**Background**
A regional health service runs walking training for people paralysed in both legs. Its therapists fit one machine to several patients a day and lend it out for home use. It is tendering for a powered hip and knee walking exoskeleton, used with two forearm crutches.

**Goals**
- Fit wearers of 1.50 to 1.90 m and up to 100 kg: hip to knee 380 to 470 mm, knee 440 to 570 mm above the floor, hip breadth 340 to 440 mm, waist girth up to 1,100 mm.
- Carry 808 N through each leg; the crutches take the rest.
- Give 35 N m sustained and 60 N m peak at each hip and knee, and 200°/s in free swing.
- Sit and stand: 90° of flexion at hip and knee, 15° of hip extension.
- Keep the toes clear of the floor in swing.
- Walk for one hour at a mean 117 W.

**Constraints**
- Mass 13.5 kg without crutches.
- It comes apart for a car boot, with no piece longer than 800 mm at any setting, crutches aside.
- With crutches aside, it passes an 850 mm doorway at its widest setting.
- If power fails, the knees must not give way, and a helper must still be able to seat the wearer.
- One action must cut motor power without relying on software.
- A helper may pull back on one side with 500 N.
- IP22 to IEC 60529. Nominal supply 25.2 V, to suit the service's chargers.
- 100 machines a year, at a tender price of no more than €25,000.
- The maker is a small precision machine shop. Moulds and dies cannot be paid back at this volume, and two fitters do all the assembly.

---

## What the leg has to carry

1. **Load cases.** The frame runs outside the leg, so the 808 N through the middle of the sole also bends it sideways. The knee coupling lies 61.5 mm outside that line: 808 N × 61.5 mm = 50 N m. The drive adds 60 N m fore and aft. These two together size the thigh and the couplings.

2. **Milled 7075 bars.** Moulded carbon shells would be lighter, but their moulds cannot be paid back at 100 a year. The upper thigh bar is 32 × 10.5 mm with a 6.6 mm slot. The drive gives 60,000 / 1,776 mm³ = 34 MPa and the sideways load 46,000 / 467 mm³ = 99 MPa, 133 MPa together. The ankle bar, 10 mm thick, sees 37,000 / 423 mm³ = 88 MPa sideways and, at push-off, up to 121,000 / 1,692 mm³ = 72 MPa fore and aft, 160 MPa together.

## Where it comes apart

3. **Five units: a waist, two thighs, two shanks with feet.** Whole legs would mean fewer joints, but at the longest setting one measures 104 + 490 + 590 = 1,184 mm, against 800 mm allowed. Split at the knee too, the longest unit is the thigh: 490 + 2 × 104 = 698 mm.

4. **Tongue and socket.** A 28 × 12 mm tongue enters 47 mm into a socket and stands on its floor, so body weight does not load the lock. A 6 mm spring plunger holds it, and an M5 set screw takes out the play. A pin and groove admit only the right joint and side. Where it leaves the socket the tongue carries 50,000 / 672 + 60,000 / 1,568 = 113 MPa, before any notch effect.

## Four equal drives, flat on the joints

5. **Both drives of a leg ride on its thigh.** A hip motor on the pelvis would take mass off the leg but load the waist unit. This way the shank stays light to swing, and four drives share housing, motor, reducer and hub, which serves the price.

6. **A flat strain wave reducer, 100:1, on the joint's axis.** An in-line planetary gearmotor is cheaper but longer, and every millimetre counts twice in the doorway. The 60 mm frameless motor gives 0.55 N m at 10 A: 0.55 × 100 × 0.72 = 39.6 N m, which I rate at 39. At peak the driver boards allow it 17 A, for 67 N m; 15 A would give only 59. A 50:1 set would give about 20 N m, too little. At 0.055 N m/A the motor runs up to 25.2 / 0.055 = 458 rad/s, or 262°/s at the joint.

7. **One crossed roller bearing, 60 × 76 × 8 mm, on each output.** It takes the sideways moment within 8 mm, where a spaced pair would lengthen the drum.

8. **Stops milled on the link's eye.** The hip moves from 20° of extension to 100° of flexion before it meets a polyurethane buffer; a metal jaw follows 5° later. The knee's jaw stands at 5° of extension. I estimate 135 N m on a buffer at full speed, under the reducer's momentary 184 N m; this is to be tested.

9. **A brake in every drive.** With brakes in the knees only, a power failure or the stop button could let the wearer fold forward at the hips and fall. A spring-applied 0.6 N m brake on the rotor holds 0.6 × 100 = 60 N m at the joint. A quarter turn of a knob on the drum's rim lifts it without power, so that a helper can seat the wearer. The knee's knob is behind the drum. At the hip it would point at the seat there, so the hip's brake is screwed on 120° further round, and its knob lies above the joint's axis when the wearer sits. The brake adds 10 mm to each drum.

## Fitting the next patient

10. **Bars slide in channels, each under two M6 clamp screws.** Pins in rows of holes would set only in steps and leave play. At 12 N m, dry, each screw gives about 8 kN; with friction of 0.15 on one face the pair holds 2.4 kN against 808 N. Slot ends limit the travel, and ticks every 10 mm let a setting be repeated. At the longest thigh setting 127 mm of lap remains.

11. **The hips' torque goes up the back.** Each slider carries it in torsion: at the widest setting its slotted part sees about 60,000 / 564 mm³ = 106 MPa of shear. Two spine bars then take it to the shoulder straps, 296 mm above the crossbar: 60 / 0.296 = 203 N each. At the 6 mm tip this makes 203 × 44 / 72 = 124 MPa.

12. **Corset in three sizes**, up to 1,010, 1,130 and 1,250 mm of girth. Corset and shoulder straps are clamped under bars and come off for washing.

## Undriven ankles

13. **A spring behind, a bumper ahead.** Two more drives would cost money and mass at the end of the leg. The coil spring gives about 48 N at 38 mm, or 1.8 N m, to lift the toes. The polyurethane bumper gives about 11 N m a degree. With 808 N at the ball of the foot, 150 mm ahead, the moment is 121 N m, so the shank leans about 11° of the 15° available.

14. **A tray for a foot plate.** It is 6 mm thick with a 24 mm rim, and ends at the ball of the foot so that a soft toe can bend.

## Power, cables and stopping

15. **A 25.2 V, 6 Ah pack on the back** stores 151 Wh. One cable runs to each hip, a second under the thigh cover to the knee, and a thin third to the foot sensors. Loops pay out as the links lengthen. Each leg's plug sits 30 mm behind the back plate, so that its 22 mm collar clears the 18 mm spine bar by 30 - 11 - 18 = 1 mm; at 29 mm it would touch.

16. **The stop button has two contacts.** One feeds the coils of the motor relays; the other switches their return and feeds the brakes. Either cuts motor power without software.

## Making

- Links, arms, heads and foot plates: milled from 7075 plate, with jigs for holes in the edges.
- Drive housings and hubs: turned, then milled and drilled. Hub and motor plate get bearing seat and pilot in one chucking.
- Back plate, clamp bars and link covers: laser-cut.
- Drum covers, box and lid: printed in PA12, because their bosses and slots need no mould that way.
- Thigh shells: laser-cut and rolled. Shin cuffs: ABS sheet bent hot.
- Straps and pads: cut flat.
- Bought: motors, reducers, bearings, brakes, seals, battery, buckles, plungers and crutches.

## Assembly and service

1. Fit buffers, output bearing, hub and gear housing to each link's eye, then coupling head and flexspline.
2. Build the motor aside and screw it on. Add the brake, port brackets, driver board and cover. The cover is slotted, so it slides over a wired drive.
3. Join the thigh links, lay the cable, and fit cover and cuff.
4. Build ankles, feet and shanks.
5. Build the back frame with harness, box, board and battery.
6. Dock the five units, tighten the tongue screws and plug in the cables. Zero the joints, then test stops, brake releases and both contacts of the stop button.

For service, a drum's cover comes off by two screws once its port brackets are slackened; the release knob comes off first. One lid opens the battery and main board.

## Check against the brief

- **Fit:** missed at the ends of the height range, as foot plate and back frame come in one size. Three adjustable sizes are met: thigh 370 to 490 mm; hips 320 to 460 mm; girth to 1,250 mm. The knee sets to 409 to 579 mm above the shoe's underside. If the brief's 570 mm is a barefoot height, that leaves 9 mm for the sole, and the ankle bar must be longer: which is it? The foot plate must also come in smaller and larger sizes, each on its own shank, and the back frame in more heights, each as a whole waist unit, so that they can be docked between patients. The sizes are to be worked out from wearers of 1.50 and 1.90 m; this adds stock and cost.
- **808 N a leg:** to be tested under repeated load. The leg sections worked above reach 160 MPa; round the tapped holes of the lower thigh link I estimate 190 MPa. 7075-T6 yields at about 500 MPa, but its fatigue strength is only about 160 MPa under alternating load. The life of these sections and the stress in the foot plate must be worked out before release.
- **Torque:** 39 N m sustained by calculation, but not yet shown for heat: the motor's temperature at 10 A in its closed drum is to be worked out and tested. At 15 A the peak would come to 59 N m, 1% short, so the driver boards allow the motors 17 A: 0.055 × 17 × 100 × 0.72 = 67 N m, which leaves a tenth for a less efficient reducer. The peak is thus met by calculation, and is to be tested. Each joint is then set to 60 N m on the bench, and each board's draw from the battery is limited to the 15 A of its fuse.
- **Speed:** 262°/s without load; to be tested.
- **Joint range:** met, 100° of flexion at both joints and 20° of hip extension.
- **Toe clearance:** to be tested in walking.
- **Running time:** 151 / 117 = 1.3 h from full to empty, and 1.03 h down to the low-battery warning at 20%. Met by calculation with a new pack; to be tested with an aged one. At full voltage the hip brakes would add 12 W: 151 / 129 = 1.17 h, but only 0.94 h down to the warning. So all four brakes are held at half voltage once lifted: 4 × 6 / 4 = 6 W, against 12 W for the knees' two alone at full voltage; that they stay lifted is to be tested.
- **Supply:** met, 25.2 V nominal. The full pack stands at 29.4 V: do the service's chargers suit that?
- **Mass:** missed. I estimate 16.0 kg, 19% over, even with pockets and windows in housings, hubs, links and back frame. The hip brakes account for 0.3 kg of it. Lighter shells would need moulds: can the buyer accept this mass?
- **Longest piece:** met, 698 mm.
- **Doorway:** met, about 745 mm at the widest and longest settings with the legs splayed 3°.
- **Power failure:** each hip and knee holds 60 N m and can be released by hand; to be tested with a wearer's weight. That carries 808 N at a lever of 60,000 / 808 = 74 mm. A knee bent far, as in sitting down, may need more: its moment has to be calculated, and stronger brakes fitted if it exceeds 60 N m. A helper has four knobs to turn while steadying the wearer; this is to be tested too, and so is whether the wearer's arms can turn the hips' knobs in walking.
- **Stop without software:** met by the circuit; to be tested.
- **Helper's pull:** to be tested, above all at the crossbar's screws and the strap seams. 500 N on one of the two back handles gives 96 MPa in the handle and 110 MPa in the spine bar.
- **IP22:** to be tested.
- **Price:** not costed; this must be done against the €25,000 before tendering. Shared drives, undriven ankles and the absence of moulds serve it; hip brakes and further sizes raise it.
- **Two fitters:** not shown; the hours for each machine are still to be added up for 100 a year.

Weak spots for now: the foot plate comes in one size, for shoes of about 39 to 41. The back frame has one height. With the hips set to 333 mm the knees measure 547 mm across, too wide for many chairs with fixed sides. This stays open: the drums must become flatter, unless the buyer can provide open-sided chairs.

To the buyer: the model that follows is still without the further sizes of foot plate and back frame, which must follow before delivery. It cannot be released until the hip brakes are tested, and the life of the leg sections and the stress in the foot plate are worked out.

design.py (build123d, millimetres) builds the pieces and their assembly, and ends with product, the parts list, where each made piece names the folder of its shop programs. Its other words: bodies: what moves as one, the first standing still; joins: how the copies of a body hold; joints: a tree, each at 0 in the pose drawn; stops: copies that meet at the end of a range; couples: gears, screws, belts and cables; springs: their two ends; cables: drawn only; order: each copy with the way it comes from, and how far; show: about six seconds of the product at work; beside: lies by the product; bends: pressed aside as the other moves; carries: the load of its use; yearly: how many are made in a year; spec: the ratings, loads, sizes and flows of such a product; drives: what moves each axis; balances: it walks, flies, swims or balances; unit: two parts of one bought reducer or screw. Part 1 of 4:

FILE: design.py
"""Powered hip and knee walking exoskeleton: a waist unit, two thigh units with two drives each, and two shanks with feet."""

import math
from functools import cache
from typing import NamedTuple

from build123d import *


# ---- Skeleton. The wearer faces -y, and her left is +x.
SIDES = (1, -1)
ANKLE_Z, KNEE_Z, THIGH = 80, 470, 385
HIP_Z = KNEE_Z + THIGH
HIP_X = 182  # output face of the hip drive
HIP_RANGE, KNEE_RANGE, ANKLE_RANGE, SPLAY_RANGE = (-20, 100), (-5, 100), (-15, 25), (-4, 3)
RATED_TORQUE, PEAK_TORQUE, JOINT_SPEED = 39, 60, 240  # N m and degrees a second
THIGH_RANGE, SHANK_RANGE, WIDTH_RANGE = (370, 490), (420, 590), (320, 460)

# ---- Threads: pitch and clearance hole
PITCH = {2.5: 0.45, 3: 0.5, 4: 0.7, 5: 0.8, 6: 1, 8: 1.25, 9: 1, 10: 1}  # the fine threads take the steel inserts and the plungers
CLEAR = {2.5: 2.9, 3: 3.4, 4: 4.5, 5: 5.5, 6: 6.6, 8: 9}
SINK = {3: 6.8, 4: 9.1, 6: 13.6}  # countersinks for ISO 10642
DOWEL, DOWEL_HOLE, PEG_D, PEG_SEAT, PEG_L = 6, 5.97, 3, 2.97, 12
RIVET, RIVET_HOLE, RIVET_HEAD, RIVET_SINK, RIVET_WASHER_T = 4, 4.2, 7, 7.2, 1
INSERT_D, INSERT_L = 9, 9  # steel inserts, for the M6 screws that are undone for each wearer

# ---- Drive. z runs outward from the output face, +y along the link that carries the housing.
DRUM_D, EYE_Z, EYE_TOP, EYE_LIP_D = 104, 1, 13, 70
ROLLER_BORE, ROLLER_D, ROLLER_Z, ROLLER_TOP = 60, 76, 3.5, 11.5  # crossed roller bearing RA6008
PINCH = 0.2  # housing and hub stand off by this much, so that their screws squeeze the bearing's rings
SPLINE_D, SPLINE_Z, SPLINE_TOP, SPLINE_CIRCLE, SPLINE_SCREWS = 85, 25, 32, 75, 12  # strain wave set, size 25
FLEX_BORE, FLEX_TOP, FLEX_CIRCLE, FLEX_SCREWS, WAVE_BORE, WAVE_CIRCLE, RATIO = 20, 18, 30, 9, 24, 30, 100
FLEX_Z, FLEX_BOSS_D, FLEX_RELIEF = 15, 40, 1  # the hub bears the flexspline's boss only, and leaves its diaphragm free
HOUSING_Z, SEAM_Z, HOUSING_TOP, COVER_SEAT_D, WEB_BORE = EYE_TOP + PINCH, 33, 38, 99.6, 68.5
POCKET_R, POCKET_W, POCKET_D, POCKET_TURN, POCKET_DEPTH = 45.5, 8, 9, 23, 10  # between the eye's screws
EYE_CIRCLE, EYE_SCREWS, EYE_THREAD, SPLINE_THREAD, POST_CIRCLE, POST_THREAD = 93, 8, 9.5, 6.5, 90, 7
EYE_MOVES = {"hip": {67.5: 90, 202.5: 180}, "knee": {67.5: 90}}  # screws of a left eye that stand aside for its stops
HUB_POCKET_CIRCLE, HUB_POCKET_D, HUB_POCKET_DEPTH = 47, 10, 7.5
PLATE_TOP, FLANGE_TOP, BARREL_D, BARREL_TOP, STATOR_PILOT = 36.5, 39.5, 69, 57.5, 58
STATOR_D, STACK_Z, STACK_TOP, END_TURNS, ROTOR_BORE, ROTOR_TOP = 60, 43, 54, 3, 30, 54.5  # frameless motor
SHAFT_D, SHAFT_BORE, SHAFT_FLANGE_TOP, SHAFT_TOP, SEAL_BORE, SEAL_D, SEAL_Z = 12, 9, 35, 60.5, 13, 19, 35.7
BALL_D, BALL_W, BALL_Z, CLIP_GROOVE = 21, 5, 39, (21.6, 49, 50.1)  # two bearings 6801 and a snap ring SB 21
O_RING_GROOVE = (82.7, 33.3, 35.3)  # root diameter, from, to
CUP_FLOOR, CUP_TOP, TAIL_D, TAIL_FLATS = 52.3, 56, 18, 16
BRAKE_T, BRAKE_CIRCLE, BRAKE_THREAD, LEAD_NOTCH = 10, 64.5, 6, (12, 5)
BRAKE_TURN = {"hip": 120, "knee": 0}  # the hip's brake sits one screw further round, which keeps its knob off the seat
# A quarter turn of its knob lifts a brake without power, and its cam stays there past centre. Lengths count from the drive's axis
RELEASE_ANGLE, RELEASE_Z, RELEASE_D, RELEASE_FLATS, RELEASE_FROM, RELEASE_TO, RELEASE_THREAD, RELEASE_RANGE = 88.5, 61.5, 6, 5, 26, 49.5, 7, (0, 90)
STEM_D, STEM_FROM, STEM_BORE, STEM_GROOVE, KNOB_D, KNOB_SEAT, KNOB_GRIP = 10, 45.5, 10.4, (7.2, 51.8, 54.6), 18, 56, (26, 9, 9)
ROD_D, ROD_END_D, ROD_END_Z, HUB_TOP, MAGNET_D, MAGNET_H, SENSOR_GAP = 8, 6, 8, 17.8, 6, 2.5, 2.7
ROD_SEAL = (12, 26, 29)  # its seat in the rotor shaft: diameter, from, to
POST = {"hip": 35, "knee": 35}  # standoffs under the driver board; they clear the brake
BOARD_T, DRIVER_D, BOARD_TURN = 1.6, 98, 37.5  # the board lies face down, with its x this far round from the first port
# On the board. Motor and supply go in from the side, in plugs that lie flat along the rim
DRIVER_PLUG_R, FLAT_PLUG_R, FLAT_PLUG_PINS, FLAT_PLUG_AXIS, LEAD_ANGLE = 43, 41, 10, 2.6, 225
DRIVER_PLUGS = {"power 1": 120, "power 2": 30, "signal 1": 278, "signal 2": 300, "motor": 180, "hall": 256, "brake": 318}
COVER_WALL, COVER_ROOM, COVER_END, COVER_EDGE, COVER_SINK = 2, 2.4, 2.2, 6.5, 1.9
# Both ports stand on the housing, and the cover slides over them. One faces the thigh, the other slants to the rear and stays off the seat
PORTS, PORT_Z, PORT_D, PORT_SLOT, PORT_IN, PORT_OUT = (0, 135), 48, 12.2, 18.5, 54, 58
PORT_W, PORT_FOOT, PORT_SCREW_Y, PORT_SCREW_Z, PORT_THREAD = 26, 24, 6, 28.5, 7
PORT_SEAL_T, PORT_SEAL_ROOM = 3, 1.8  # foam under the bracket shuts the slot; the bracket's screws are drawn tight once the cover is on
PLUG_KNEE, PLUG_OUTLET = 22, 32  # angled M12 plug
DISC_D, DISC_T, DISC_SINK = 80, 1, 0.6
# Each stop is a lug of the link's eye. The neck of the head first meets the buffer in it, which takes the 7 J of a rotor at full speed
# with about 135 N m, under the reducer's momentary 184 N m; BUFFER_STROKE degrees later it meets the lug's jaw
STOP_H, STOP_R, JAW_R, STOP_NOOK, STOP_TURN, BUFFER_TURN, BUFFER_STROKE, BUFFER_PIN, BUFFER_HOLE = 10, 36, 48.5, 3, 26, 15, 5, (42, 40), 2.8

# ---- Coupling: a tongue in the socket of the head, locked by an indexing plunger
HEAD_D, HEAD_Z, HEAD_BOSS_D, SOCKET_W, SOCKET_FROM, SOCKET_TO = 68, -10, 66, 44, 49, 104
TONGUE_W, TONGUE_T, TONGUE_FROM, TONGUE_CORNER, SOCKET_PLAY, LOCK_R, LOCK_D, LOCK_HOLE = 28, 12, 57, 5, 0.15, 80, 6, 6.6
SOCKET_FLOOR, BEVEL, BEVEL_ANGLE = TONGUE_FROM, 2, 30  # pushed home, the tongue has its hole under the plunger
# A pin in the socket lies ahead of the leg's axis, and lets in only the tongue of its own joint and side
KEY_X, KEY_R, KEY_L, KEY_PROUD, KEYWAY_W, KEYWAY_DEPTH = {"hip": 3, "knee": 8}, 68, 6, 2.5, 4, 2.8
SET_SCREW_AT = (SOCKET_W / 2, -LOCK_R, 0)  # it takes the play out of the docked tongue
CAP_Z, CAP_T, CAP_BOSS_D, CAP_BOSS_T, PLUNGER_THREAD, PLUNGER_STROKE = TONGUE_T / 2 + SOCKET_PLAY, 5, 18, 8.5, 8, 6
GUARD_D, GUARD_T, GUARD_WALL, GUARD_GAP, GUARD_CIRCLE, GUARD_THREAD, GUARD_PAD_T = 109, 1.6, 1.8, 0.6, 52, 8, 4  # the cup round the stops
GUARD_Z = HEAD_Z - GUARD_T
HEAD_POCKET_R, HEAD_POCKET_W, HEAD_POCKET_TURN, HEAD_POCKET_DEPTH = 25.5, 11, 75, 8.5  # under the guard, away from the neck
CAP_SCREWS = [(x, -LOCK_R + y) for x in (-18, 18) for y in (-16, 16)]
CAP_DOWELS, CAP_DOWEL_HOLE, CAP_THREAD = [(18 * s, -LOCK_R + 8 * s) for s in SIDES], 3.05, 9  # two dowels set the plunger over the tongue's hole

# ---- Links: a bar slides between the lips of a channel, and two screws clamp it
BAR_W, CHANNEL_W, SLIDE_PLAY, LIP_H, BLEND_R, STEP_R = 32, 40, 0.2, 6, 30, 10
TICK_STEP, TICK_L, TICK_W, TICK_DEPTH, TICK_ASIDE = 10, 5, 1, 0.2, 8  # scales, read at the channel's end
KNEE_X = HIP_X + EYE_TOP - EYE_Z
UPPER_LENGTH, UPPER_STEP, UPPER_BACK, LOWER_LENGTH, LOWER_LIPS = 306, 74, 2.5, 311, (64, 300)
WAY_W, WAY_FROM, WAY_FLOOR, WAY_CORNER = 28, 66, 5.5, 5  # cable way under the cover
WAY_NECK_W, WAY_FLARE = 12, (74, 82)  # it is narrow at the knee, so that the cover's lowest screws stand in solid metal
THIGH_CLAMPS, SHELL_SCREWS, CLAMP_W, CLAMP_T, CLAMP_END = (200, 250), (150, 175, 225), 18, 10, 10
WAY_HOLE_D, WAY_HOLES = 15, [(0, y) for y in (*range(86, 171, 21), sum(THIGH_CLAMPS) / 2)]  # they lighten the way's floor, which lies on the neutral axis
LID_T, LID_SCREW_X, LID_THREAD, THIGH_LID_FROM, THIGH_WINDOWS = 1, 17, 6.5, 60, ((92, 9, 50), (283, 26, 44))
THIGH_LID_SCREWS = ((12, 68), (LID_SCREW_X, THIGH_CLAMPS[1]), (LID_SCREW_X, 300))  # the thin walls are tapped only where the upper link shares their load
KEY_HOLE, WINDOW_R = 7, 4
SHANK_LENGTH, SHANK_FLARE, SHANK_BACK, SHANK_FLOOR, SHANK_LIPS, SHANK_CLAMPS = 308, (111, 121), HEAD_Z - 0.5, -6, (-123, -293), (260, 296)
SHANK_WAY = [(10, 129), (10, 156), (33, 180), (33, 290), (WAY_W, 298), (WAY_W, SHANK_LENGTH + 8)]  # its width at places along the link
SHANK_LID_SCREWS, SHANK_WINDOW, CUFF_SCREWS, CUFF_SCREW_Z, CUFF_THREAD = (138, 303), (-151, 9, 40), (129, 147), -4, 10
BAR_T, BAR_TOP = 10, 262
ANKLE_X = KNEE_X + SHANK_BACK - BAR_T / 2

# ---- Ankle and foot
ANKLE_EYE_R, ANKLE_STOP_R, STOP_PIN_L, FORK_W, FORK_R = 25, 18, 24, 25, 17
# The hinge pin, 12 f7, is tight in the bar and runs in the bushes. Its flat head lies toward the shoe, and a circlip DIN 471 holds its outer end
PIN_D, PIN_UNDER, PIN_HOLE, PIN_L, PIN_GRIP, PIN_HEAD_D, PIN_HEAD_T = 12, 0.02, 11.94, 28, 25.5, 16, 2
PIN_GROOVE_D, PIN_GROOVE_W, CIRCLIP_T, CIRCLIP_W, CIRCLIP_LUG, CIRCLIP_EYE, CIRCLIP_GAP = 11.5, 1.1, 1, 1.8, 3.3, 1.7, 2
BUSH_D, BUSH_L, BUSH_FLANGE_D, BUSH_FLANGE_T, FORK_GAP = 14, 7, 20, 1, 12.2  # a flanged plain bearing in each cheek
SPRING_Y, LUG_Z, LUG_T, SHELF_Z, SHELF_T, SEAT_T, SEAT_D, SEAT_NOSE = 38, 22, 9, -30, 8, 2, 18, (11.8, 5)
SPRING_D, SPRING_WIRE, SPRING_COILS, SPRING_FREE = 16, 1.8, 9, 60
SPRING_L = LUG_Z - SHELF_Z - 2 * SEAT_T
# The coil spring lifts the toes. The bumper ahead of the axis bears the wearer as she leans forward, with about 11 N m a degree; its shim sets where it begins.
# A platen presses its whole face: at 10 degrees with 2.9 MPa, and by 13% of its height.
BUMPER_Y, BUMPER_D, BUMPER_H, BUMPER_STUD, BUMPER_SEAT, SHIM_D, SHIM_T = -48, 32, 63, 10, -58, 30, 1.5
PLATEN_D, PLATEN_T, SPIGOT_D, SPIGOT_PRESS, SPIGOT_L, NOSE_TIP, NOSE_H = 34, 4, 5, 0.03, 7, -62, (7, 26)
NOSE_Z = BUMPER_SEAT + SHIM_T + BUMPER_H + PLATEN_T
TREAD_T, SOLE_T, MAT_T, SENSOR_D = 3, 6, 2, 25
SOLE_TOP = TREAD_T + SOLE_T
FORK_BASE, FORK_HEEL, FORK_TOE, FORK_WAIST, FORK_HEEL_T, FORK_SCREWS = SOLE_TOP - ANKLE_Z, 34, -68, 13, 10.5, (-61, -37, 27)
FORK_ARCH, FOOT_PLUG, FOOT_PLUG_X, FOOT_PLUG_Y = (-18, 12, -60), (16, 10, 6), ANKLE_X - 3, -3  # the sensors' plug lies under the fork, out of the shoe's way
FORK_WINDOW = [(-19, -54, 3.5), (12, -54, 3.5), (6, -36, 3.5), (-8, -36, 3.5)]
SOLE_IN, SOLE_OUT, SOLE_HEEL, SOLE_BALL, SOLE_TOE, HEEL_X = 69, 196, 78, -150, -205, 120  # the plate ends at the ball of the foot, and the toe bends
SOLE_WINDOW = [(77, -136, 10), (110, -136, 12), (140, -62, 25), (146, 6, 20), (77, 6, 12)]
SOLE_SKIN = 1.5  # over the pockets in the plate's underside
SOLE_POCKETS = [[(75, 14, 5), (104, 14, 5), (104, 52, 5), (150, 56, 5), (150, 72, 5), (88, 72, 12)],
                [(148, -142, 6), (189, -142, 6), (189, -122, 6), (148, -122, 6)], [(156, -16, 6), (190, -16, 6), (190, 10, 6), (156, 10, 6)]]
RIM_T, RIM_GAP, RIM_H, RIM_CHAMFER = 2.5, 0.5, 24, 7  # the rim stiffens the plate from the ball of the foot round the heel
INSTEP_Y, INSTEP_Z, INSTEP_RIVET_GAP, INSTEP_TILT = -44, 16.8, 14, 35
SENSORS = [(HEEL_X, 35), ((SOLE_IN + SOLE_OUT) / 2, -130)]

# ---- Cuffs
SHELL_Z, SHELL_H, SHELL_T, SHELL_R, SHELL_TURN, SHELL_FLAT, SHELL_WING, SHELL_CORNER, STRAP_Z = 655, 180, 2.5, 70, 20, 34, 34, 27, 645
STRAP_LAP, STRAP_RIVETS, THIGH_PAD_T = 30, (7, 21), 8  # how far a strap lies on the shell's wing, and its rivets along it
SHIN_X, SHIN_R, SHIN_T, SHIN_Z, SHIN_H, SHIN_PAD_T, CALF_STRAP_Z = 111, 57, 4, 360, 116, 6, (318, 403)
SHIN_WING, SHIN_FLAT, SHIN_FLARE = 45, 6, (38, 75)  # the cuff is open to the rear and the inside: a straight outer wing, and a wide inner bend (angle, radius)
CALF_START, CALF_RIVETS, CALF_TAB_RIVET = 18, (25, 38), 12  # along the wing, and degrees round the inner bend
BRACKET_H, BRACKET_T, BRACKET_FOOT, BRACKET_END, BRACKET_RIVETS = 30, 9, 8, -80, [(a, z) for a in (-52, -73) for z in (-8, 8)]
WEB_T, WRAP_R, BAR_TO_TAB = 2, 3, 7  # webbing, its bend round a buckle's bar, and from there to the tab that the buckle is sewn on

# ---- Waist unit
BACK_Y, BACK_T, BACK_W, BACK_FROM, BACK_TO = 125, 2, 210, 905, 1300
BACK_WINDOWS = [(1171, 152, 172, 25), (1047, 150, 20, 9), (994, 150, 24, 11), (953, 100, 26, 12)]  # height of the middle, width, height, corner
SPINE_X, SPINE_W, SPINE_TIP, SPINE_T, SPINE_TOP, SPINE_SCREWS = 94, 20, 10, 18, 1295, (-11, 11)  # two bars carry the hips' torque up to the shoulders
SPINE_STEP, SPINE_TIP_T = 1243, 6  # above its handle each bar runs on thinner, and takes the outer screw of a shoulder strap
CROSSBAR_L, CROSSBAR_T, CROSSBAR_WINDOW, WIDTH_CLAMPS = 250, 10, (136, 22), (80, 112)
ARM_T, ARM_BACK, ARM_H, ARM_WAIST, FRAME_Z = 12, BACK_Y + BACK_T + SPINE_T + CROSSBAR_T, 82, 42, 991
SLIDER_FROM, SLIDER_HEAD, SPLAY_R, SPLAY_THREAD, SPLAY_PIN_DEPTH = 8, 26, 30, 16, 11
HANDLE_Z, HANDLE_SPAN, HANDLE_OUT, HANDLE_D, HANDLE_R, HANDLE_THREAD = 1160, 130, 58, 12, 24, 13
SPINE_SLOTS, SPINE_SLOT_W = [(HANDLE_Z, HANDLE_SPAN - 22), (1049, 70)], 8  # height of the middle, length
BOX_W, BOX_FROM, BOX_SPLIT, BOX_TO, BOX_D, BOX_R, BOX_WALL, BOX_LID_T, LID_HOLE = 156, 1035, 1180, 1281, 47.5, 16, 2, 3, 3.8
# One lid shuts the whole box. Its skirt laps the walls, and it squeezes a foam gasket on a ledge that runs inside all of its screws.
GASKET_W, GASKET_T, GASKET_Z, LEDGE_T, SKIRT_H, SKIRT_T, SKIRT_GAP, BOSS_D, BOSS_H = 4, 3, BOX_D - 2, 1.8, 4, 1.6, 0.4, 9, 10
BOX_SCREWS = [(x, y) for x in (-30, 30) for y in (1072, 1270)]
LID_SCREWS = [(x, y) for x in (-58, 0, 58) for y in (BOX_FROM + 5, BOX_TO - 5)] + [(s * (BOX_W / 2 - 5), y) for s in SIDES for y in (1104, BOX_SPLIT)]
BATTERY, BATTERY_Y, BATTERY_LEAD_X, BATTERY_PAD_T = (136, 72, 40), 1228, 12, 8
TRUNK_Y, TRUNK_Z, TRUNK_THREAD, TRUNK_PLUG_L = 1066, 30, 20, 52  # each leg plugs into a side of the box, clear of the spine bar
TRUNK_FLANGE_D, TRUNK_GASKET_T, TRUNK_GASKET_ROOM = 25, 1, 0.8
MAIN_BOARD, MAIN_Y, MAIN_Z, MAIN_HOLES = (120, 90), 1125, 8.5, [(x, y) for x in (-55, 55) for y in (-40, 40)]
MAIN_PLUGS = {"battery": (-38, 35), "left hip": (-43, -32), "left knee": (-28, -32), "right hip": (-13, -32), "right knee": (2, -32),
              "bus left": (17, -40), "bus right": (30, -40), "signals": (43.5, -40), "stop 1": (15.5, -29), "stop 2": (25, -29), "switch": (34.5, -29), "charge": (44, -29)}
STOP_AT, SWITCH_AT, JACK_AT, SOUNDER_AT, LAMP_AT = (0, 1064), (28, 1100), (51, 1100), (36, 1064), (-36, 1064)
# Corset and shoulder straps are clamped to the back plate under bars, and come off for washing.
GRIP_W, GRIP_T, GRIP_END, CORSET_GRIP, CORSET_GRIP_Z, SHOULDER_GRIP, SHOULDER_GRIP_Z = 16, 5, 8, 70, (925, 1023), 28, 1287
SHOULDER_GRIP_X = SPINE_X - SHOULDER_GRIP / 2

# ---- Corset and harness
CORSET_Z, CORSET_H, CORSET_X, CORSET_FRONT, CORSET_R, CORSET_T, CORSET_GAP, DIAL_Z = 946, 226, 152, -122, 100, 3, 30, 920
CORSET_SIZES = {"small": 0, "medium": 120, "large": 240}  # what each adds to the girth: they close on 1010, 1130 and 1250 mm at most. The small one is drawn
HOOK_ANGLE, HOOK_Z = 40, (875, 1005)  # the dial's laces are hooked on here
SHOULDER_T, SHOULDER_FROM, CHEST_Z, WEBBING_Z = 4, 1265, 1243, (1196, 1035)
SHOULDER_PATH = [35, (90, 85), 12, (90, 125), 90]
SHOULDER_EDGES = [(0, 46, 100), (175, 68, 132), (330, 92, 156), (467, 110, 146)]  # along the strap: its inner and outer edge

# ---- Cables
TRUNK_D, THIGH_CABLE_D, FOOT_CABLE_D, FINE_D, TAIL_T, LACE_D = 8.5, 6.5, 3, 1.2, 0.5, 0.8
THIGH_LOOP_R, SHANK_LOOP_R = 38, 32  # the slack; at the longest settings, turns of radius 21 and 13 are left
BATTERY_CORE_D, MOTOR_CORE_D, SIGNAL_D = 4.5, 2.3, 1.8  # 6 and 1.5 mm2, and a bundle of 0.14 mm2 cores

# ---- Crutches: tip on the floor, and lean
CRUTCHES = [((533, 20), (-2, -8.5)), ((-425, -540), (-15, 9))]
CRUTCH_TIP_R, CRUTCH_CLIP_Z, CRUTCH_SLEEVE_Z, CRUTCH_GRIP_Z = 21, 295, 820, 950


# ======================================================================== helpers
def polar(r, angle):
    return r * math.cos(math.radians(angle)), r * math.sin(math.radians(angle))


def circle_of(d, count, first=0):
    return [polar(d / 2, first + 360 * k / count) for k in range(count)]


def at(frame, *point):
    return tuple((frame * Pos(*point)).position)


def at_height(points, z):
    return [(x, y, z) for x, y in points]


def eye_holes(joint, side):
    angles = [360 * (k + 0.5) / EYE_SCREWS for k in range(EYE_SCREWS)]
    return [(side * x, y) for x, y in (polar(EYE_CIRCLE / 2, EYE_MOVES[joint].get(a, a)) for a in angles)]


# One gear housing fits all four eyes: it has four more holes, for the screws that stand aside.
EYE_PITCH, SPARE_HOLES = 360 / EYE_SCREWS, 4
EYE_HOLES = circle_of(EYE_CIRCLE, EYE_SCREWS, EYE_PITCH / 2) + circle_of(EYE_CIRCLE, EYE_SCREWS)[:SPARE_HOLES]
SPLINE_HOLES, HUB_POCKETS = circle_of(SPLINE_CIRCLE, SPLINE_SCREWS, 15), circle_of(HUB_POCKET_CIRCLE, FLEX_SCREWS, -90)
FLEX_HOLES, WAVE_HOLES = circle_of(FLEX_CIRCLE, FLEX_SCREWS, 90), circle_of(WAVE_CIRCLE, 4)
NOTCH_ANGLE, POST_ANGLE = BOARD_TURN - LEAD_ANGLE, sum(PORTS) / 2
POST_HOLES, BRAKE_HOLES, GUARD_HOLES = circle_of(POST_CIRCLE, 4, POST_ANGLE), circle_of(BRAKE_CIRCLE, 3, NOTCH_ANGLE + 60), circle_of(GUARD_CIRCLE, 3, 90)
DRIVER_HOLES, COVER_POSTS, BOARD_POSTS = circle_of(POST_CIRCLE, 4, BOARD_TURN - POST_ANGLE), POST_HOLES[0::2], POST_HOLES[1::2]
FLIP = Rot(180, 0, 0)
RELEASE = Plane((0, 0, RELEASE_Z), x_dir=(0, 0, 1), z_dir=(*polar(1, RELEASE_ANGLE), 0)).location


def chamfered(section):
    """The corners (diameter, z) of a turned section; a third number chamfers that corner."""
    corners, out = [Vector(c[0] / 2, c[1]) for c in section], []
    for k, corner in enumerate(corners):
        if len(section[k]) == 2:
            out.append(corner)
        else:
            out += [corner + (corners[n % len(corners)] - corner).normalized() * section[k][2] for n in (k - 1, k + 1)]
    return [(2 * p.X, p.Y) for p in out]


def half_section(section):
    with BuildSketch(Plane.XZ) as sketch:
        with BuildLine():
            Polyline(*[(d / 2, z) for d, z in chamfered(section)], close=True)
        make_face()
    return sketch.sketch


def ring(bore, d, z, top, edge=0):
    return [(dia, h, edge) if edge and dia else (dia, h) for dia, h in ((bore, z), (d, z), (d, top), (bore, top))]


def turned(section):
    with BuildPart() as piece:
        revolve(half_section(section), Axis.Z)
    return piece.part


def drill_depth(size, thread):
    return thread + 2.5 * PITCH[size]


@cache
def tapped(size, thread):
    """A blind tapped hole, down from the origin."""
    core, deep = size - PITCH[size], drill_depth(size, thread)
    return turned([(0, 0), (size, 0), (size, -thread), (core, -thread), (core, -deep), (0, -deep - 0.18 * core)])


def outline(corners, holes=()):
    """A flat shape through corners (x, y) or (x, y, radius), less round holes (x, y, d)."""
    with BuildSketch() as sketch:
        with BuildLine():
            Polyline(*[c[:2] for c in corners], close=True)
        make_face()
        for x, y, r in (c for c in corners if len(c) == 3):
            fillet(sketch.vertices().sort_by_distance((x, y, 0))[0], r)
        for x, y, d in holes:
            with Locations((x, y)):
                Circle(d / 2, mode=Mode.SUBTRACT)
    return sketch.sketch


def rectangle(x0, x1, y0, y1, r=0, holes=()):
    return outline([(x, y, r) if r else (x, y) for x, y in ((x0, y0), (x1, y0), (x1, y1), (x0, y1))], holes)


def disc(d):
    with BuildSketch() as sketch:
        Circle(d / 2)
    return sketch.sketch


def level(sketch, z):
    return Pos(0, 0, z) * sketch


def flat(sketch, thickness):
    with BuildPart() as piece:
        extrude(sketch, thickness, dir=(0, 0, 1))
    return piece.part


def clamp_slot(first, last, turn=90):
    """The slot for M6 clamp screws that stop at first and last along the bar."""
    with BuildSketch() as sketch:
        with Locations(polar((first + last) / 2, turn)):
            SlotOverall(last - first + 6.04, CLEAR[6], rotation=turn)
    return sketch.sketch


def arc_slot(centre, r, first, last, pin, width):
    """The slot for a pin or screw that stops at the angles first and last."""
    short = math.degrees(((width - pin) / 2 - 0.02) / r)
    with BuildSketch() as sketch:
        with BuildLine(mode=Mode.PRIVATE) as middle:
            CenterArc(centre, r, first + short, last - first - 2 * short)
        SlotArc(middle.edges()[0], width)
    return sketch.sketch


class Scale(NamedTuple):
    """Ticks beside a bar's slot, from first to last along it."""
    first: float
    last: float
    turn: float = 90

    def places(self):
        return [at(Rot(0, 0, self.turn), self.first + k * TICK_STEP, TICK_ASIDE)[:2] for k in range(round((self.last - self.first) / TICK_STEP) + 1)]

    def ticks(self, face):
        """Their floor, under the face at that height."""
        with BuildSketch(Plane.XY.offset(face - math.copysign(TICK_DEPTH, face))) as sketch:
            with Locations(*self.places()):
                SlotOverall(TICK_L, TICK_W, rotation=self.turn + 90)
        return sketch.sketch


def lips(first, last, turn=0):
    with BuildSketch() as sketch:
        width = (CHANNEL_W - BAR_W - SLIDE_PLAY) / 2
        with Locations(Rot(0, 0, turn)), Locations(*[(s * (CHANNEL_W - width) / 2, (first + last) / 2) for s in SIDES]):
            Rectangle(width, abs(last - first))
    return sketch.sketch


def relief(first, last, face, way=-1):
    """From the side: what comes off a bar's underside (-1) or top (1), as far as that face. It runs out in a radius."""
    with BuildSketch(Plane.YZ) as sketch:
        with Locations(((first + last) / 2, face + way * STEP_R)):
            SlotCenterToCenter(abs(last - first), 2 * STEP_R)
    return sketch.sketch


class Strip(NamedTuple):
    """Webbing, foam or sheet along a path in XY: lengths, and (angle, radius) for turns to the left. Its width lies along z."""
    start: tuple
    heading: float
    path: list
    t: float
    width: float
    tips: tuple = (0, 0)  # corner radii at start and end
    holes: tuple = ()  # (along, across, d)


def leg_length(leg):
    return math.radians(abs(leg[0])) * leg[1] if isinstance(leg, tuple) else leg


def path_length(path):
    return sum(map(leg_length, path))


def station(strip, s, left=0):
    """The plane at s along a strip: x along it, z to its left."""
    (x, y), heading = strip.start, strip.heading
    for leg in strip.path:
        run = max(min(s, leg_length(leg)), 0)
        if isinstance(leg, tuple):
            r, after = math.copysign(leg[1], leg[0]), heading + leg[0] * run / leg_length(leg)
            (ax, ay), (bx, by) = polar(r, heading - 90), polar(r, after - 90)
            x, y, heading = x + bx - ax, y + by - ay, after
        else:
            dx, dy = polar(run, heading)
            x, y = x + dx, y + dy
        s -= leg_length(leg)
    return Plane((x, y, 0), x_dir=(*polar(1, heading), 0), z_dir=(*polar(1, heading + 90), 0)).offset(left)


def far_end(strip, left=0):
    return station(strip, path_length(strip.path), left)


def led_to(strip, turn, goal):
    """The strip, carried on by a straight, that turn and another straight to the point goal."""
    before, after = far_end(strip), far_end(strip._replace(path=[*strip.path, turn]))
    rest, skew = goal - after.origin, before.x_dir.cross(after.x_dir).Z
    return strip._replace(path=[*strip.path, rest.cross(after.x_dir).Z / skew, turn, before.x_dir.cross(rest).Z / skew])


def buckle_on(tab):
    """Where the bar of the buckle lies that is sewn on the left face of a tab's end."""
    return far_end(tab, (tab.t - WEB_T) / 2).location * Pos(BAR_TO_TAB, 0) * Rot(0, 0, 180)


def edge_view(strip):
    with BuildSketch() as sketch:
        with BuildLine():
            for left in (-strip.t / 2, strip.t / 2):
                s = 0
                for leg in strip.path:
                    a, m, b = (station(strip, s + f * leg_length(leg), left).origin for f in (0, 0.5, 1))
                    ThreePointArc(a, m, b) if isinstance(leg, tuple) else Line(a, b)
                    s += leg_length(leg)
            for end in (0, s):
                Line(station(strip, end, -strip.t / 2).origin, station(strip, end, strip.t / 2).origin)
        make_face()
    return sketch.sketch


def strap(strip):
    with BuildPart() as piece:
        extrude(edge_view(strip), strip.width / 2, both=True)
        for s, r in zip((0, path_length(strip.path)), strip.tips):
            if r:
                corners = [station(strip, s).origin + Vector(0, 0, way * strip.width / 2) for way in SIDES]
                fillet([min(piece.edges(), key=lambda e: (e.center() - corner).length) for corner in corners], r)
        for s, across, d in strip.holes:
            with Locations(station(strip, s)), Locations((0, across)):
                Cylinder(d / 2, strip.t + 2, mode=Mode.SUBTRACT)
    return piece.part


def rivet_mouths(strip):
    """The rivet holes in the right face of a cuff, which lies toward the wearer; z points out of them."""
    return [Plane(station(strip, s, -strip.t / 2).location * Pos(0, across) * FLIP) for s, across, d in strip.holes if d == RIVET_HOLE]


def cuff(strip):
    """A hard strip whose rivets are sunk."""
    with BuildPart() as piece:
        add(strap(strip))
        with Locations(*[mouth.offset(0.5) for mouth in rivet_mouths(strip)]):
            Cone(0, RIVET_SINK / 2 + 0.5, RIVET_SINK / 2 + 0.5, align=(Align.CENTER, Align.CENTER, Align.MAX), mode=Mode.SUBTRACT)
    return piece.part


def ribbon(strip, edges, hand):
    """A strip whose edges wander: edges(s) gives both of them along z. The other hand is its mirror."""
    length, count = path_length(strip.path), 48
    with BuildPart() as piece:
        sections = []
        for s in (length * k / count for k in range(count + 1)):
            a, b = (station(strip, s, left).origin for left in (-strip.t / 2, strip.t / 2))
            low, high = (Vector(0, 0, z) for z in edges(s))
            sections.append(Face(Wire.make_polygon([a + low, b + low, b + high, a + high])))
        loft(sections)
        for s, across, d in strip.holes:
            with Locations(station(strip, s)), Locations((0, across)):
                Cylinder(d / 2, strip.t + 2, mode=Mode.SUBTRACT)
        if hand < 0:
            mirror(about=Plane.XY, mode=Mode.REPLACE)
    return piece.part


# ======================================================================== drive: turned pieces
GEAR_HOUSING = [(WEB_BORE, ROLLER_TOP), (ROLLER_D - 0.03, ROLLER_TOP, 0.3), (ROLLER_D - 0.03, HOUSING_Z), (DRUM_D, HOUSING_Z, 0.5), (DRUM_D, SEAM_Z, 0.5),
                (COVER_SEAT_D, SEAM_Z), (COVER_SEAT_D, HOUSING_TOP, 0.5), (SPLINE_D, HOUSING_TOP, 0.6), (SPLINE_D, SPLINE_Z), (WEB_BORE, SPLINE_Z, 0.3)]
OUTPUT_HUB = [(ROD_END_D, 0), (FLEX_BORE - 0.03, 0, 0.5), (FLEX_BORE - 0.03, ROLLER_Z + PINCH), (ROLLER_BORE, ROLLER_Z + PINCH, 0.4), (ROLLER_BORE, ROLLER_TOP),
              (HEAD_BOSS_D, ROLLER_TOP), (HEAD_BOSS_D, FLEX_Z - FLEX_RELIEF, 0.3), (FLEX_BOSS_D, FLEX_Z - FLEX_RELIEF), (FLEX_BOSS_D, FLEX_Z, 0.3),
              (FLEX_BORE - 0.02, FLEX_Z), (FLEX_BORE - 0.02, HUB_TOP, 0.4), (ROD_END_D, HUB_TOP, 0.3)]
MOTOR_PLATE = [(66, SPLINE_TOP), (SPLINE_D - 0.04, SPLINE_TOP, 0.4), (SPLINE_D - 0.04, PLATE_TOP, 0.2), (STATOR_PILOT - 0.04, PLATE_TOP), (STATOR_PILOT - 0.04, 38, 0.4),
               (26, 38), (26, 51.5, 0.3), (BALL_D, 51.5, 0.4), (BALL_D, BALL_Z), (SEAL_D, BALL_Z), (SEAL_D, 35.5, 0.3), (41, 35.5), (41, 33), (66, 33)]
STATOR_HOUSING = [(STATOR_PILOT, PLATE_TOP, 0.4), (82, PLATE_TOP, 0.3), (82, FLANGE_TOP, 0.3), (BARREL_D, FLANGE_TOP), (BARREL_D, BARREL_TOP, 0.2),
                  (STATOR_D + 0.06, BARREL_TOP, 0.3), (STATOR_D + 0.06, STACK_Z), (STATOR_PILOT, STACK_Z)]
ROTOR_SHAFT = [(*ROD_SEAL[:2], 0.3), (WAVE_BORE - 0.02, ROD_SEAL[1], 0.4), (WAVE_BORE - 0.02, SPLINE_TOP), (39, SPLINE_TOP, 0.2), (39, SHAFT_FLANGE_TOP, 0.2), (SEAL_BORE, SHAFT_FLANGE_TOP),
               (SEAL_BORE, BALL_Z), (SHAFT_D, BALL_Z), (SHAFT_D, SHAFT_TOP, 0.4), (SHAFT_BORE, SHAFT_TOP), (SHAFT_BORE, ROD_SEAL[2]), ROD_SEAL[::2]]
ROTOR_CUP = [(27, 42), (ROTOR_BORE - 0.05, 42, 0.4), (ROTOR_BORE - 0.05, ROTOR_TOP), (33, ROTOR_TOP), (33, CUP_TOP, 0.3), (TAIL_D, CUP_TOP), (TAIL_D, SHAFT_TOP, 0.3),
             (SHAFT_D + 0.04, SHAFT_TOP), (SHAFT_D + 0.04, CUP_FLOOR, 0.3), (27, CUP_FLOOR)]
BEARING_SPACER = ring(SHAFT_D + 0.1, 14.6, BALL_Z + 2 * BALL_W, CUP_FLOOR)
PORT_HOLES = [Plane(at(Rot(0, 0, a), math.sqrt(DRUM_D**2 / 4 - PORT_SCREW_Y**2), s * PORT_SCREW_Y, PORT_SCREW_Z), z_dir=(*polar(1, a), 0)) for a in PORTS for s in SIDES]


def board_z(joint):
    """The side of the driver board that carries its parts; it faces the motor."""
    return HOUSING_TOP + POST[joint]


def cover_top(joint):
    return board_z(joint) + BOARD_T + COVER_ROOM + COVER_END


def encoder_rod_section(joint):
    top = board_z(joint) - SENSOR_GAP
    return [(0, ROD_END_Z), (ROD_END_D - 0.04, ROD_END_Z, 0.4), (ROD_END_D - 0.04, HUB_TOP), (ROD_D, HUB_TOP), (ROD_D, top, 0.4),
            (MAGNET_D + 0.1, top), (MAGNET_D + 0.1, top - MAGNET_H), (0, top - MAGNET_H)]


def housing_pockets():
    with BuildSketch() as sketch:
        with BuildLine(mode=Mode.PRIVATE) as middle:
            CenterArc((0, 0), POCKET_R, -POCKET_TURN / 2, POCKET_TURN)
        with Locations(*[Rot(0, 0, k * EYE_PITCH) for k in range(SPARE_HOLES, EYE_SCREWS)]):
            SlotArc(middle.edges()[0], POCKET_W)
        with Locations(*[polar(POCKET_R, (k + s / 4) * EYE_PITCH) for k in range(SPARE_HOLES) for s in SIDES]):
            Circle(POCKET_D / 2)
    return sketch.sketch


def make_gear_housing():
    with BuildPart() as piece:
        revolve(half_section(GEAR_HOUSING), Axis.Z)
        extrude(level(housing_pockets(), HOUSING_Z), POCKET_DEPTH, dir=(0, 0, 1), mode=Mode.SUBTRACT)
        with Locations(*PORT_HOLES):
            add(tapped(3, PORT_THREAD), mode=Mode.SUBTRACT)
            Cylinder(3 / 2, 1, mode=Mode.SUBTRACT)
        with Locations(*at_height(SPLINE_HOLES, SPLINE_Z)):
            add(tapped(3, SPLINE_THREAD), mode=Mode.SUBTRACT)
        with Locations(*at_height(POST_HOLES, HOUSING_TOP)):
            add(tapped(3, POST_THREAD), mode=Mode.SUBTRACT)
        with Locations(*at_height(EYE_HOLES, HOUSING_Z)), Locations(FLIP):
            add(tapped(4, EYE_THREAD), mode=Mode.SUBTRACT)
    return piece.part


def make_output_hub():
    with BuildPart() as piece:
        revolve(half_section(OUTPUT_HUB), Axis.Z)
        with Locations(*FLEX_HOLES):
            Hole(CLEAR[5] / 2)
        with Locations(*at_height(HUB_POCKETS, ROLLER_Z + PINCH)):
            Hole(HUB_POCKET_D / 2, HUB_POCKET_DEPTH)
    return piece.part


def make_motor_plate():
    with BuildPart() as piece:
        revolve(half_section(MOTOR_PLATE), Axis.Z)
        revolve(half_section(ring(O_RING_GROOVE[0], SPLINE_D + 1, *O_RING_GROOVE[1:])), Axis.Z, mode=Mode.SUBTRACT)
        revolve(half_section(ring(0, *CLIP_GROOVE)), Axis.Z, mode=Mode.SUBTRACT)
        with Locations(*SPLINE_HOLES):
            Hole(CLEAR[3] / 2)
    return piece.part


def make_stator_housing():
    with BuildPart() as piece:
        revolve(half_section(STATOR_HOUSING), Axis.Z)
        with Locations(*SPLINE_HOLES):
            Hole(CLEAR[3] / 2)
        with Locations(*at_height(BRAKE_HOLES, BARREL_TOP)):
            add(tapped(2.5, BRAKE_THREAD), mode=Mode.SUBTRACT)
        with PolarLocations(BRAKE_CIRCLE / 2, 1, NOTCH_ANGLE), Locations((0, 0, BARREL_TOP)):  # way out for the motor's leads
            Box(10, LEAD_NOTCH[0], 2 * LEAD_NOTCH[1], mode=Mode.SUBTRACT)
    return piece.part


def make_rotor_shaft():
    with BuildPart() as piece:
        revolve(half_section(ROTOR_SHAFT), Axis.Z)
        with Locations(*at_height(WAVE_HOLES, SHAFT_FLANGE_TOP)):
            CounterSinkHole(CLEAR[3] / 2, SINK[3] / 2, depth=4, counter_sink_angle=90)
    return piece.part


def make_rotor_cup():
    with BuildPart() as piece:
        revolve(half_section(ROTOR_CUP), Axis.Z)
        for s in SIDES:  # two flats drive the brake's disc
            extrude(level(rectangle(-9, 9, s * TAIL_FLATS / 2, s * TAIL_D), CUP_TOP), 6, dir=(0, 0, 1), mode=Mode.SUBTRACT)
    return piece.part


def make_bearing_spacer():
    return turned(BEARING_SPACER)


def make_hip_encoder_rod():
    return turned(encoder_rod_section("hip"))


def make_knee_encoder_rod():
    return turned(encoder_rod_section("knee"))


def make_driver_board():
    with BuildPart() as piece:
        extrude(disc(DRIVER_D), BOARD_T)
        with Locations(*DRIVER_HOLES):
            Hole(1.6)
    return piece.part


# ======================================================================== drive covers
def drive_cover(joint):
    top, rim = cover_top(joint), SEAM_Z + 0.3
    with BuildPart(mode=Mode.PRIVATE) as room:
        revolve(half_section(ring(0, DRUM_D - 2 * COVER_WALL, rim, top - COVER_END)), Axis.Z)
        fillet(room.edges().sort_by(Axis.Z)[-1], 4)
    with BuildPart() as piece:
        revolve(half_section(ring(0, DRUM_D, rim, top)), Axis.Z)
        fillet(piece.edges().sort_by(Axis.Z)[-1], COVER_EDGE)
        release = Rot(0, 0, BRAKE_TURN[joint]) * RELEASE  # the boss for the release knob
        add(release * turned(ring(0, KNOB_D, STEM_FROM, KNOB_SEAT)))
        add(release * turned([(0, STEM_FROM), (STEM_BORE, STEM_FROM), (STEM_BORE, KNOB_SEAT - 0.6), (STEM_BORE + 1.2, KNOB_SEAT), (0, KNOB_SEAT)]), mode=Mode.SUBTRACT)
        add(room.part, mode=Mode.SUBTRACT)
        with BuildSketch(Plane.XY.offset(board_z(joint) + BOARD_T)):  # bosses that stand on the board
            with Locations(*COVER_POSTS):
                Circle(4)
        extrude(amount=COVER_ROOM + 0.3)
        with Locations(*at_height(COVER_POSTS, top)):
            CounterBoreHole(CLEAR[3] / 2, 3.1, COVER_SINK, depth=6)
        for angle in PORTS:  # open to the rim, so that the cover goes on over the wired drive
            with BuildSketch(Plane((0, 0, PORT_Z), x_dir=(0, 0, 1), z_dir=(*polar(1, angle), 0))):
                SlotCenterPoint((rim - PORT_Z, 0), (0, 0), PORT_SLOT)
            extrude(amount=DRUM_D, mode=Mode.SUBTRACT)
        if joint == "knee":
            with Locations((0, 0, top)):
                Hole(DISC_D / 2 + 0.3, DISC_SINK)
    return piece.part


def make_hip_cover():
    return drive_cover("hip")


def make_knee_cover():
    return drive_cover("knee")


def release_flats(play=0):
    with BuildSketch(Plane.XY.offset(RELEASE_TO)) as sketch:
        Circle((RELEASE_D + play) / 2)
        Rectangle(2 * RELEASE_D, RELEASE_FLATS + play, mode=Mode.INTERSECT)
    return sketch.sketch


def make_release_knob():
    (length, width, high), foot = KNOB_GRIP, KNOB_SEAT + 0.4
    with BuildPart() as piece:
        with BuildSketch(Plane.XY.offset(foot)):
            SlotOverall(length, width)
        extrude(amount=high)
        fillet(piece.edges().group_by(Axis.Z)[-1], 1)
        revolve(half_section([(0, STEM_FROM), (STEM_D, STEM_FROM, 0.4), (STEM_D, foot), (KNOB_D, foot), (KNOB_D, foot + 2, 0.5), (0, foot + 2)]), Axis.Z)
        revolve(half_section(ring(STEM_GROOVE[0], STEM_D + 1, *STEM_GROOVE[1:])), Axis.Z, mode=Mode.SUBTRACT)
        extrude(release_flats(0.2), STEM_FROM - RELEASE_TO, mode=Mode.SUBTRACT)
        with Locations((0, 0, foot + high)):
            CounterBoreHole(CLEAR[3] / 2, 3, foot + high - KNOB_SEAT - 1)
    return piece.part


def make_port_bracket():
    outside, seal_d = Plane.YZ.offset(PORT_OUT), DRUM_D + 2 * PORT_SEAL_ROOM
    with BuildPart() as piece:
        with BuildSketch(outside):
            add(rectangle(-PORT_W / 2, PORT_W / 2, PORT_FOOT, PORT_Z + PORT_W / 2, 3, [(s * PORT_SCREW_Y, PORT_SCREW_Z, CLEAR[3]) for s in SIDES] + [(0, PORT_Z, PORT_D)]))
        extrude(amount=-PORT_W / 2)
        revolve(half_section([(0, 0), (DRUM_D, 0), (DRUM_D, SEAM_Z - 0.5), (seal_d, SEAM_Z), (seal_d, 2 * PORT_Z), (0, 2 * PORT_Z)]), Axis.Z, mode=Mode.SUBTRACT)
        with BuildSketch(Plane.YZ):  # a flat for the nut
            with Locations((0, PORT_Z)):
                Circle(PORT_SLOT / 2)
        extrude(amount=PORT_IN, mode=Mode.SUBTRACT)
    return piece.part


PORT_SEAL_R, PORT_SEAL_TURN, PORT_SEAL_Z = DRUM_D / 2 + PORT_SEAL_ROOM - PORT_SEAL_T / 2, 26, (SEAM_Z + PORT_Z + PORT_W / 2) / 2
PORT_SEAL_PATH = [1, (PORT_SEAL_TURN, PORT_SEAL_R), 1]
PORT_SEAL = Strip(at(Rot(0, 0, -PORT_SEAL_TURN / 2), PORT_SEAL_R, -1)[:2], 90 - PORT_SEAL_TURN / 2, PORT_SEAL_PATH, PORT_SEAL_T, 2 * (PORT_SEAL_Z - SEAM_Z),
                  holes=[(path_length(PORT_SEAL_PATH) / 2, PORT_SEAL_Z - PORT_Z, PORT_SLOT)])


def make_port_seal():
    return strap(PORT_SEAL)


def make_knee_disc():
    return turned(ring(0, DISC_D, 0, DISC_T))


# ======================================================================== couplings
def head_outline():
    with BuildSketch() as sketch:
        Circle(HEAD_D / 2)
        add(rectangle(-SOCKET_W / 2, SOCKET_W / 2, -SOCKET_TO, 0, 3))
        fillet([v for v in sketch.vertices() if abs(math.hypot(v.X, v.Y) - HEAD_D / 2) < 0.01 and v.Y < -1], 8)
    return sketch.sketch


def socket_walls():
    with BuildSketch() as sketch:
        add(head_outline())
        split(bisect_by=Plane.XZ.offset(SOCKET_FROM))
    return sketch.sketch


def head_boss():
    return disc(HEAD_BOSS_D)


def socket():
    half = (TONGUE_W + SOCKET_PLAY) / 2
    return rectangle(-half, half, -SOCKET_TO - 8, -SOCKET_FLOOR, 4.5)


def head_pockets():
    with BuildSketch() as sketch:
        with BuildLine(mode=Mode.PRIVATE) as middle:
            CenterArc((0, 0), HEAD_POCKET_R, -HEAD_POCKET_TURN / 2, HEAD_POCKET_TURN)
        with PolarLocations(0, 2, 30, 240):
            SlotArc(middle.edges()[0], HEAD_POCKET_W)
    return sketch.sketch


KEY_HOLES = [(s * x, -KEY_R) for x in KEY_X.values() for s in SIDES]


def make_coupling_head():
    with BuildPart() as piece:
        extrude(head_outline(), -HEAD_Z, dir=(0, 0, -1))
        extrude(socket_walls(), CAP_Z, dir=(0, 0, 1))
        extrude(relief(0, -SOCKET_FROM, 0, 1), HEAD_D, both=True, mode=Mode.SUBTRACT)
        extrude(level(socket(), -TONGUE_T / 2), 2 * TONGUE_T, dir=(0, 0, 1), mode=Mode.SUBTRACT)
        extrude(head_boss(), ROLLER_Z)
        extrude(level(head_pockets(), HEAD_Z), HEAD_POCKET_DEPTH, dir=(0, 0, 1), mode=Mode.SUBTRACT)
        with Locations((0, 0, ROLLER_Z)):
            CounterSinkHole(FLEX_BORE / 2, FLEX_BORE / 2 + 0.4, counter_sink_angle=90)
        with Locations(*FLEX_HOLES):
            Hole(5 / 2)
        with Locations(*at_height(CAP_SCREWS, CAP_Z)):
            add(tapped(4, CAP_THREAD), mode=Mode.SUBTRACT)
        with Locations(*KEY_HOLES, *CAP_DOWELS):
            Hole(PEG_SEAT / 2)
        with Locations(Plane(SET_SCREW_AT, z_dir=(1, 0, 0))):
            Hole(5 / 2, SOCKET_W / 4)
        with Locations(*at_height(GUARD_HOLES, HEAD_Z)), Locations(FLIP):
            add(tapped(3, GUARD_THREAD), mode=Mode.SUBTRACT)
    return piece.part


def make_joint_guard():  # it turns with the head, and its skirt shuts the stops in
    with BuildPart() as piece:
        revolve(half_section([(0, GUARD_Z), (GUARD_D, GUARD_Z, 1), (GUARD_D, EYE_Z - GUARD_GAP), (GUARD_D - 2 * GUARD_WALL, EYE_Z - GUARD_GAP),
                              (GUARD_D - 2 * GUARD_WALL, HEAD_Z), (0, HEAD_Z)]), Axis.Z)
        with BuildSketch(Plane.XY.offset(HEAD_Z)):  # the head's neck passes here
            add(head_outline())
            offset(amount=0.3)
        extrude(amount=EYE_TOP, mode=Mode.SUBTRACT)
        with Locations(*GUARD_HOLES):
            Hole(CLEAR[3] / 2)
    return piece.part

def make_guard_pad():  # it keeps the warm drive and the guard's screws off the wearer
    with BuildPart() as piece:
        extrude(disc(DRUM_D), GUARD_PAD_T)
        with Locations(*GUARD_HOLES):
            Hole(4)
    return piece.part


def cap_outline():
    return rectangle(-SOCKET_W / 2, SOCKET_W / 2, -SOCKET_TO, -TONGUE_FROM - 1, 3)


def cap_boss():
    return Pos(0, -LOCK_R) * disc(CAP_BOSS_D)


def make_coupling_cap():
    with BuildPart() as piece:
        extrude(level(cap_outline(), CAP_Z), CAP_T, dir=(0, 0, 1))
        extrude(level(cap_boss(), CAP_Z), CAP_BOSS_T, dir=(0, 0, 1))
        with Locations((0, -LOCK_R)):
            Hole(10 / 2)
        for d, places in ((CLEAR[4], CAP_SCREWS), (CAP_DOWEL_HOLE, CAP_DOWELS)):
            with Locations(*places):
                Hole(d / 2)
    return piece.part


def tongue_bevels(way):
    """What comes off both faces at the tip, so that the tongue finds its socket."""
    run = BEVEL / math.tan(math.radians(BEVEL_ANGLE))
    with BuildSketch(Plane.YZ) as sketch:
        add(outline([(way * TONGUE_FROM, TONGUE_T / 2 - BEVEL), (way * (TONGUE_FROM + run), TONGUE_T / 2), (way * TONGUE_FROM, TONGUE_T / 2)]))
        mirror(about=Plane.XZ)
    return sketch.sketch


def keyway_ends(x, way):
    return (x, way * (TONGUE_FROM - KEYWAY_W)), (x, way * (KEY_R + 1))


def keyway(x, way, face):
    """The floor of the groove for the socket's pin, in the tongue's upper face (1) or its lower one (-1)."""
    with BuildSketch(Plane.XY.offset(face * (TONGUE_T / 2 - KEYWAY_DEPTH))) as sketch:
        with BuildLine(mode=Mode.PRIVATE) as middle:
            Line(*keyway_ends(x, way))
        SlotArc(middle.edges()[0], KEYWAY_W)
    return sketch.sketch


# ======================================================================== thigh
def stop_frames(joint, side):
    """The two stops of a link's eye, extension first: x runs along the neck of the head as it meets the jaw, and the stop lies toward +y."""
    low, high = (HIP_RANGE[0] - BUFFER_STROKE, HIP_RANGE[1]) if joint == "hip" else KNEE_RANGE
    return [Pos(0, 0, EYE_Z - STOP_H / 2) * Rot(0, 0, side * angle - 90) * (FLIP if side * way < 0 else Location()) for angle, way in ((low, -1), (high + BUFFER_STROKE, 1))]


def swept(inner, outer, first, last):
    """The part of a ring that the neck's flank passes as it turns from the angle first to last."""
    beside = rectangle(0, DRUM_D, SOCKET_W / 2 + 0.02, DRUM_D)
    with BuildSketch() as sketch:
        Circle(outer)
        Circle(inner, mode=Mode.SUBTRACT)
        add(beside, rotation=first, mode=Mode.INTERSECT)
        add(beside, rotation=last, mode=Mode.SUBTRACT)
    return sketch.sketch


BUFFER_CORNER = (*polar(JAW_R, BUFFER_TURN + math.degrees(math.asin(SOCKET_W / 2 / JAW_R))), 0)


def stop_lug():
    with BuildSketch() as sketch:
        add(swept(STOP_R, DRUM_D / 2, 0, STOP_TURN))
        add(swept(HEAD_D / 2, JAW_R, -BUFFER_STROKE, BUFFER_TURN), mode=Mode.SUBTRACT)
        fillet(sketch.vertices().sort_by_distance(BUFFER_CORNER)[0], STOP_NOOK)
    return sketch.sketch


def stop_lugs(joint, side):
    return [frame * stop_lug() for frame in stop_frames(joint, side)]


def buffer_pins(joint, side):
    return [at(frame, *polar(*BUFFER_PIN))[:2] for frame in stop_frames(joint, side)]


def buffer_outline():
    with BuildSketch() as sketch:
        add(swept(STOP_R + 0.5, JAW_R - 0.2, -BUFFER_STROKE, BUFFER_TURN))
        nook, *others = sketch.vertices().sort_by_distance(BUFFER_CORNER)
        fillet(others, 1)
        fillet(sketch.vertices().sort_by_distance(nook)[0], STOP_NOOK)
    return sketch.sketch


def make_stop_buffer():  # polyurethane of 64 Shore D
    with BuildPart() as piece:
        extrude(buffer_outline(), STOP_H / 2, both=True)
        with Locations(polar(*BUFFER_PIN)):
            Hole(BUFFER_HOLE / 2)
    return piece.part


def link_outline(width, length, corner):
    with BuildSketch() as sketch:
        Circle(DRUM_D / 2)
        add(outline([(-width / 2, 0), (width / 2, 0), (width / 2, length, corner), (-width / 2, length, corner)]))
        fillet([v for v in sketch.vertices() if abs(math.hypot(v.X, v.Y) - DRUM_D / 2) < 0.01 and v.Y > 1], BLEND_R)
    return sketch.sketch


def link_with_eye(shape, joint, side):
    with BuildPart() as piece:
        extrude(level(shape, EYE_Z), EYE_TOP - EYE_Z, dir=(0, 0, 1))
        revolve(half_section([(0, EYE_Z), (EYE_LIP_D, EYE_Z), (EYE_LIP_D, ROLLER_Z), (ROLLER_D, ROLLER_Z), (ROLLER_D, EYE_TOP - 0.4), (ROLLER_D + 0.8, EYE_TOP), (0, EYE_TOP)]),
                Axis.Z, mode=Mode.SUBTRACT)  # bearing seat
        with Locations(*at_height(eye_holes(joint, 1), EYE_Z)), Locations(FLIP):
            CounterSinkHole(CLEAR[4] / 2, SINK[4] / 2, counter_sink_angle=90)
        for lug in stop_lugs(joint, 1):
            extrude(lug, STOP_H / 2, both=True)
        with Locations(*buffer_pins(joint, 1)):
            Hole(PEG_SEAT / 2)
        if side < 0:
            mirror(about=Plane.YZ, mode=Mode.REPLACE)
    return piece.part


def upper_outline():
    return link_outline(BAR_W, UPPER_LENGTH, 8)


def upper_slot():
    return clamp_slot(THIGH_RANGE[0] - THIGH_CLAMPS[1], THIGH_RANGE[1] - THIGH_CLAMPS[0])


THIGH_SCALE = Scale(*[v - LOWER_LENGTH for v in THIGH_RANGE])


def upper_thigh_link(side):
    with BuildPart() as piece:
        add(link_with_eye(upper_outline(), "hip", side))
        extrude(THIGH_SCALE.ticks(EYE_TOP), 1, dir=(0, 0, 1), mode=Mode.SUBTRACT)
        extrude(upper_slot(), EYE_TOP, mode=Mode.SUBTRACT)
        extrude(relief(UPPER_STEP, UPPER_LENGTH, UPPER_BACK), BAR_W, both=True, mode=Mode.SUBTRACT)
    return piece.part


def make_left_upper_thigh_link():
    return upper_thigh_link(1)


def make_right_upper_thigh_link():
    return upper_thigh_link(-1)


def lower_outline():
    return link_outline(CHANNEL_W, LOWER_LENGTH, 1)


def thigh_way():
    widths = [(WAY_NECK_W, WAY_FROM), (WAY_NECK_W, WAY_FLARE[0]), (WAY_W, WAY_FLARE[1]), (WAY_W, LOWER_LENGTH - 3)]
    return both_sides([(width / 2, y, WAY_CORNER) for width, y in widths])


def thigh_lips():
    return lips(*LOWER_LIPS)


THIGH_LID_HOLES = [(s * x, y) for s in SIDES for x, y in THIGH_LID_SCREWS]


def lower_thigh_link(side):
    with BuildPart() as piece:
        add(link_with_eye(lower_outline(), "knee", side))
        extrude(level(thigh_lips(), EYE_Z), LIP_H, dir=(0, 0, -1))
        extrude(level(thigh_way(), WAY_FLOOR), EYE_TOP, dir=(0, 0, 1), mode=Mode.SUBTRACT)
        with Locations(*[(0, y) for y in THIGH_CLAMPS]):
            Hole(CLEAR[6] / 2)
        with Locations(*WAY_HOLES):
            Hole(WAY_HOLE_D / 2)
        with Locations(*at_height(THIGH_LID_HOLES, EYE_TOP)):
            add(tapped(3, LID_THREAD), mode=Mode.SUBTRACT)
    return piece.part


def make_left_lower_thigh_link():
    return lower_thigh_link(1)


def make_right_lower_thigh_link():
    return lower_thigh_link(-1)


def link_cover(first, last, screws, keys, windows):
    with BuildPart() as piece:
        with BuildSketch():
            add(rectangle(-CHANNEL_W / 2, CHANNEL_W / 2, first, last, 3, [(*p, CLEAR[3]) for p in screws] + [(0, y, KEY_HOLE) for y in keys]))
            for y, width, length in windows:  # the cable passes here
                with Locations((0, y)):
                    RectangleRounded(width, length, WINDOW_R, mode=Mode.SUBTRACT)
        extrude(amount=LID_T)
    return piece.part
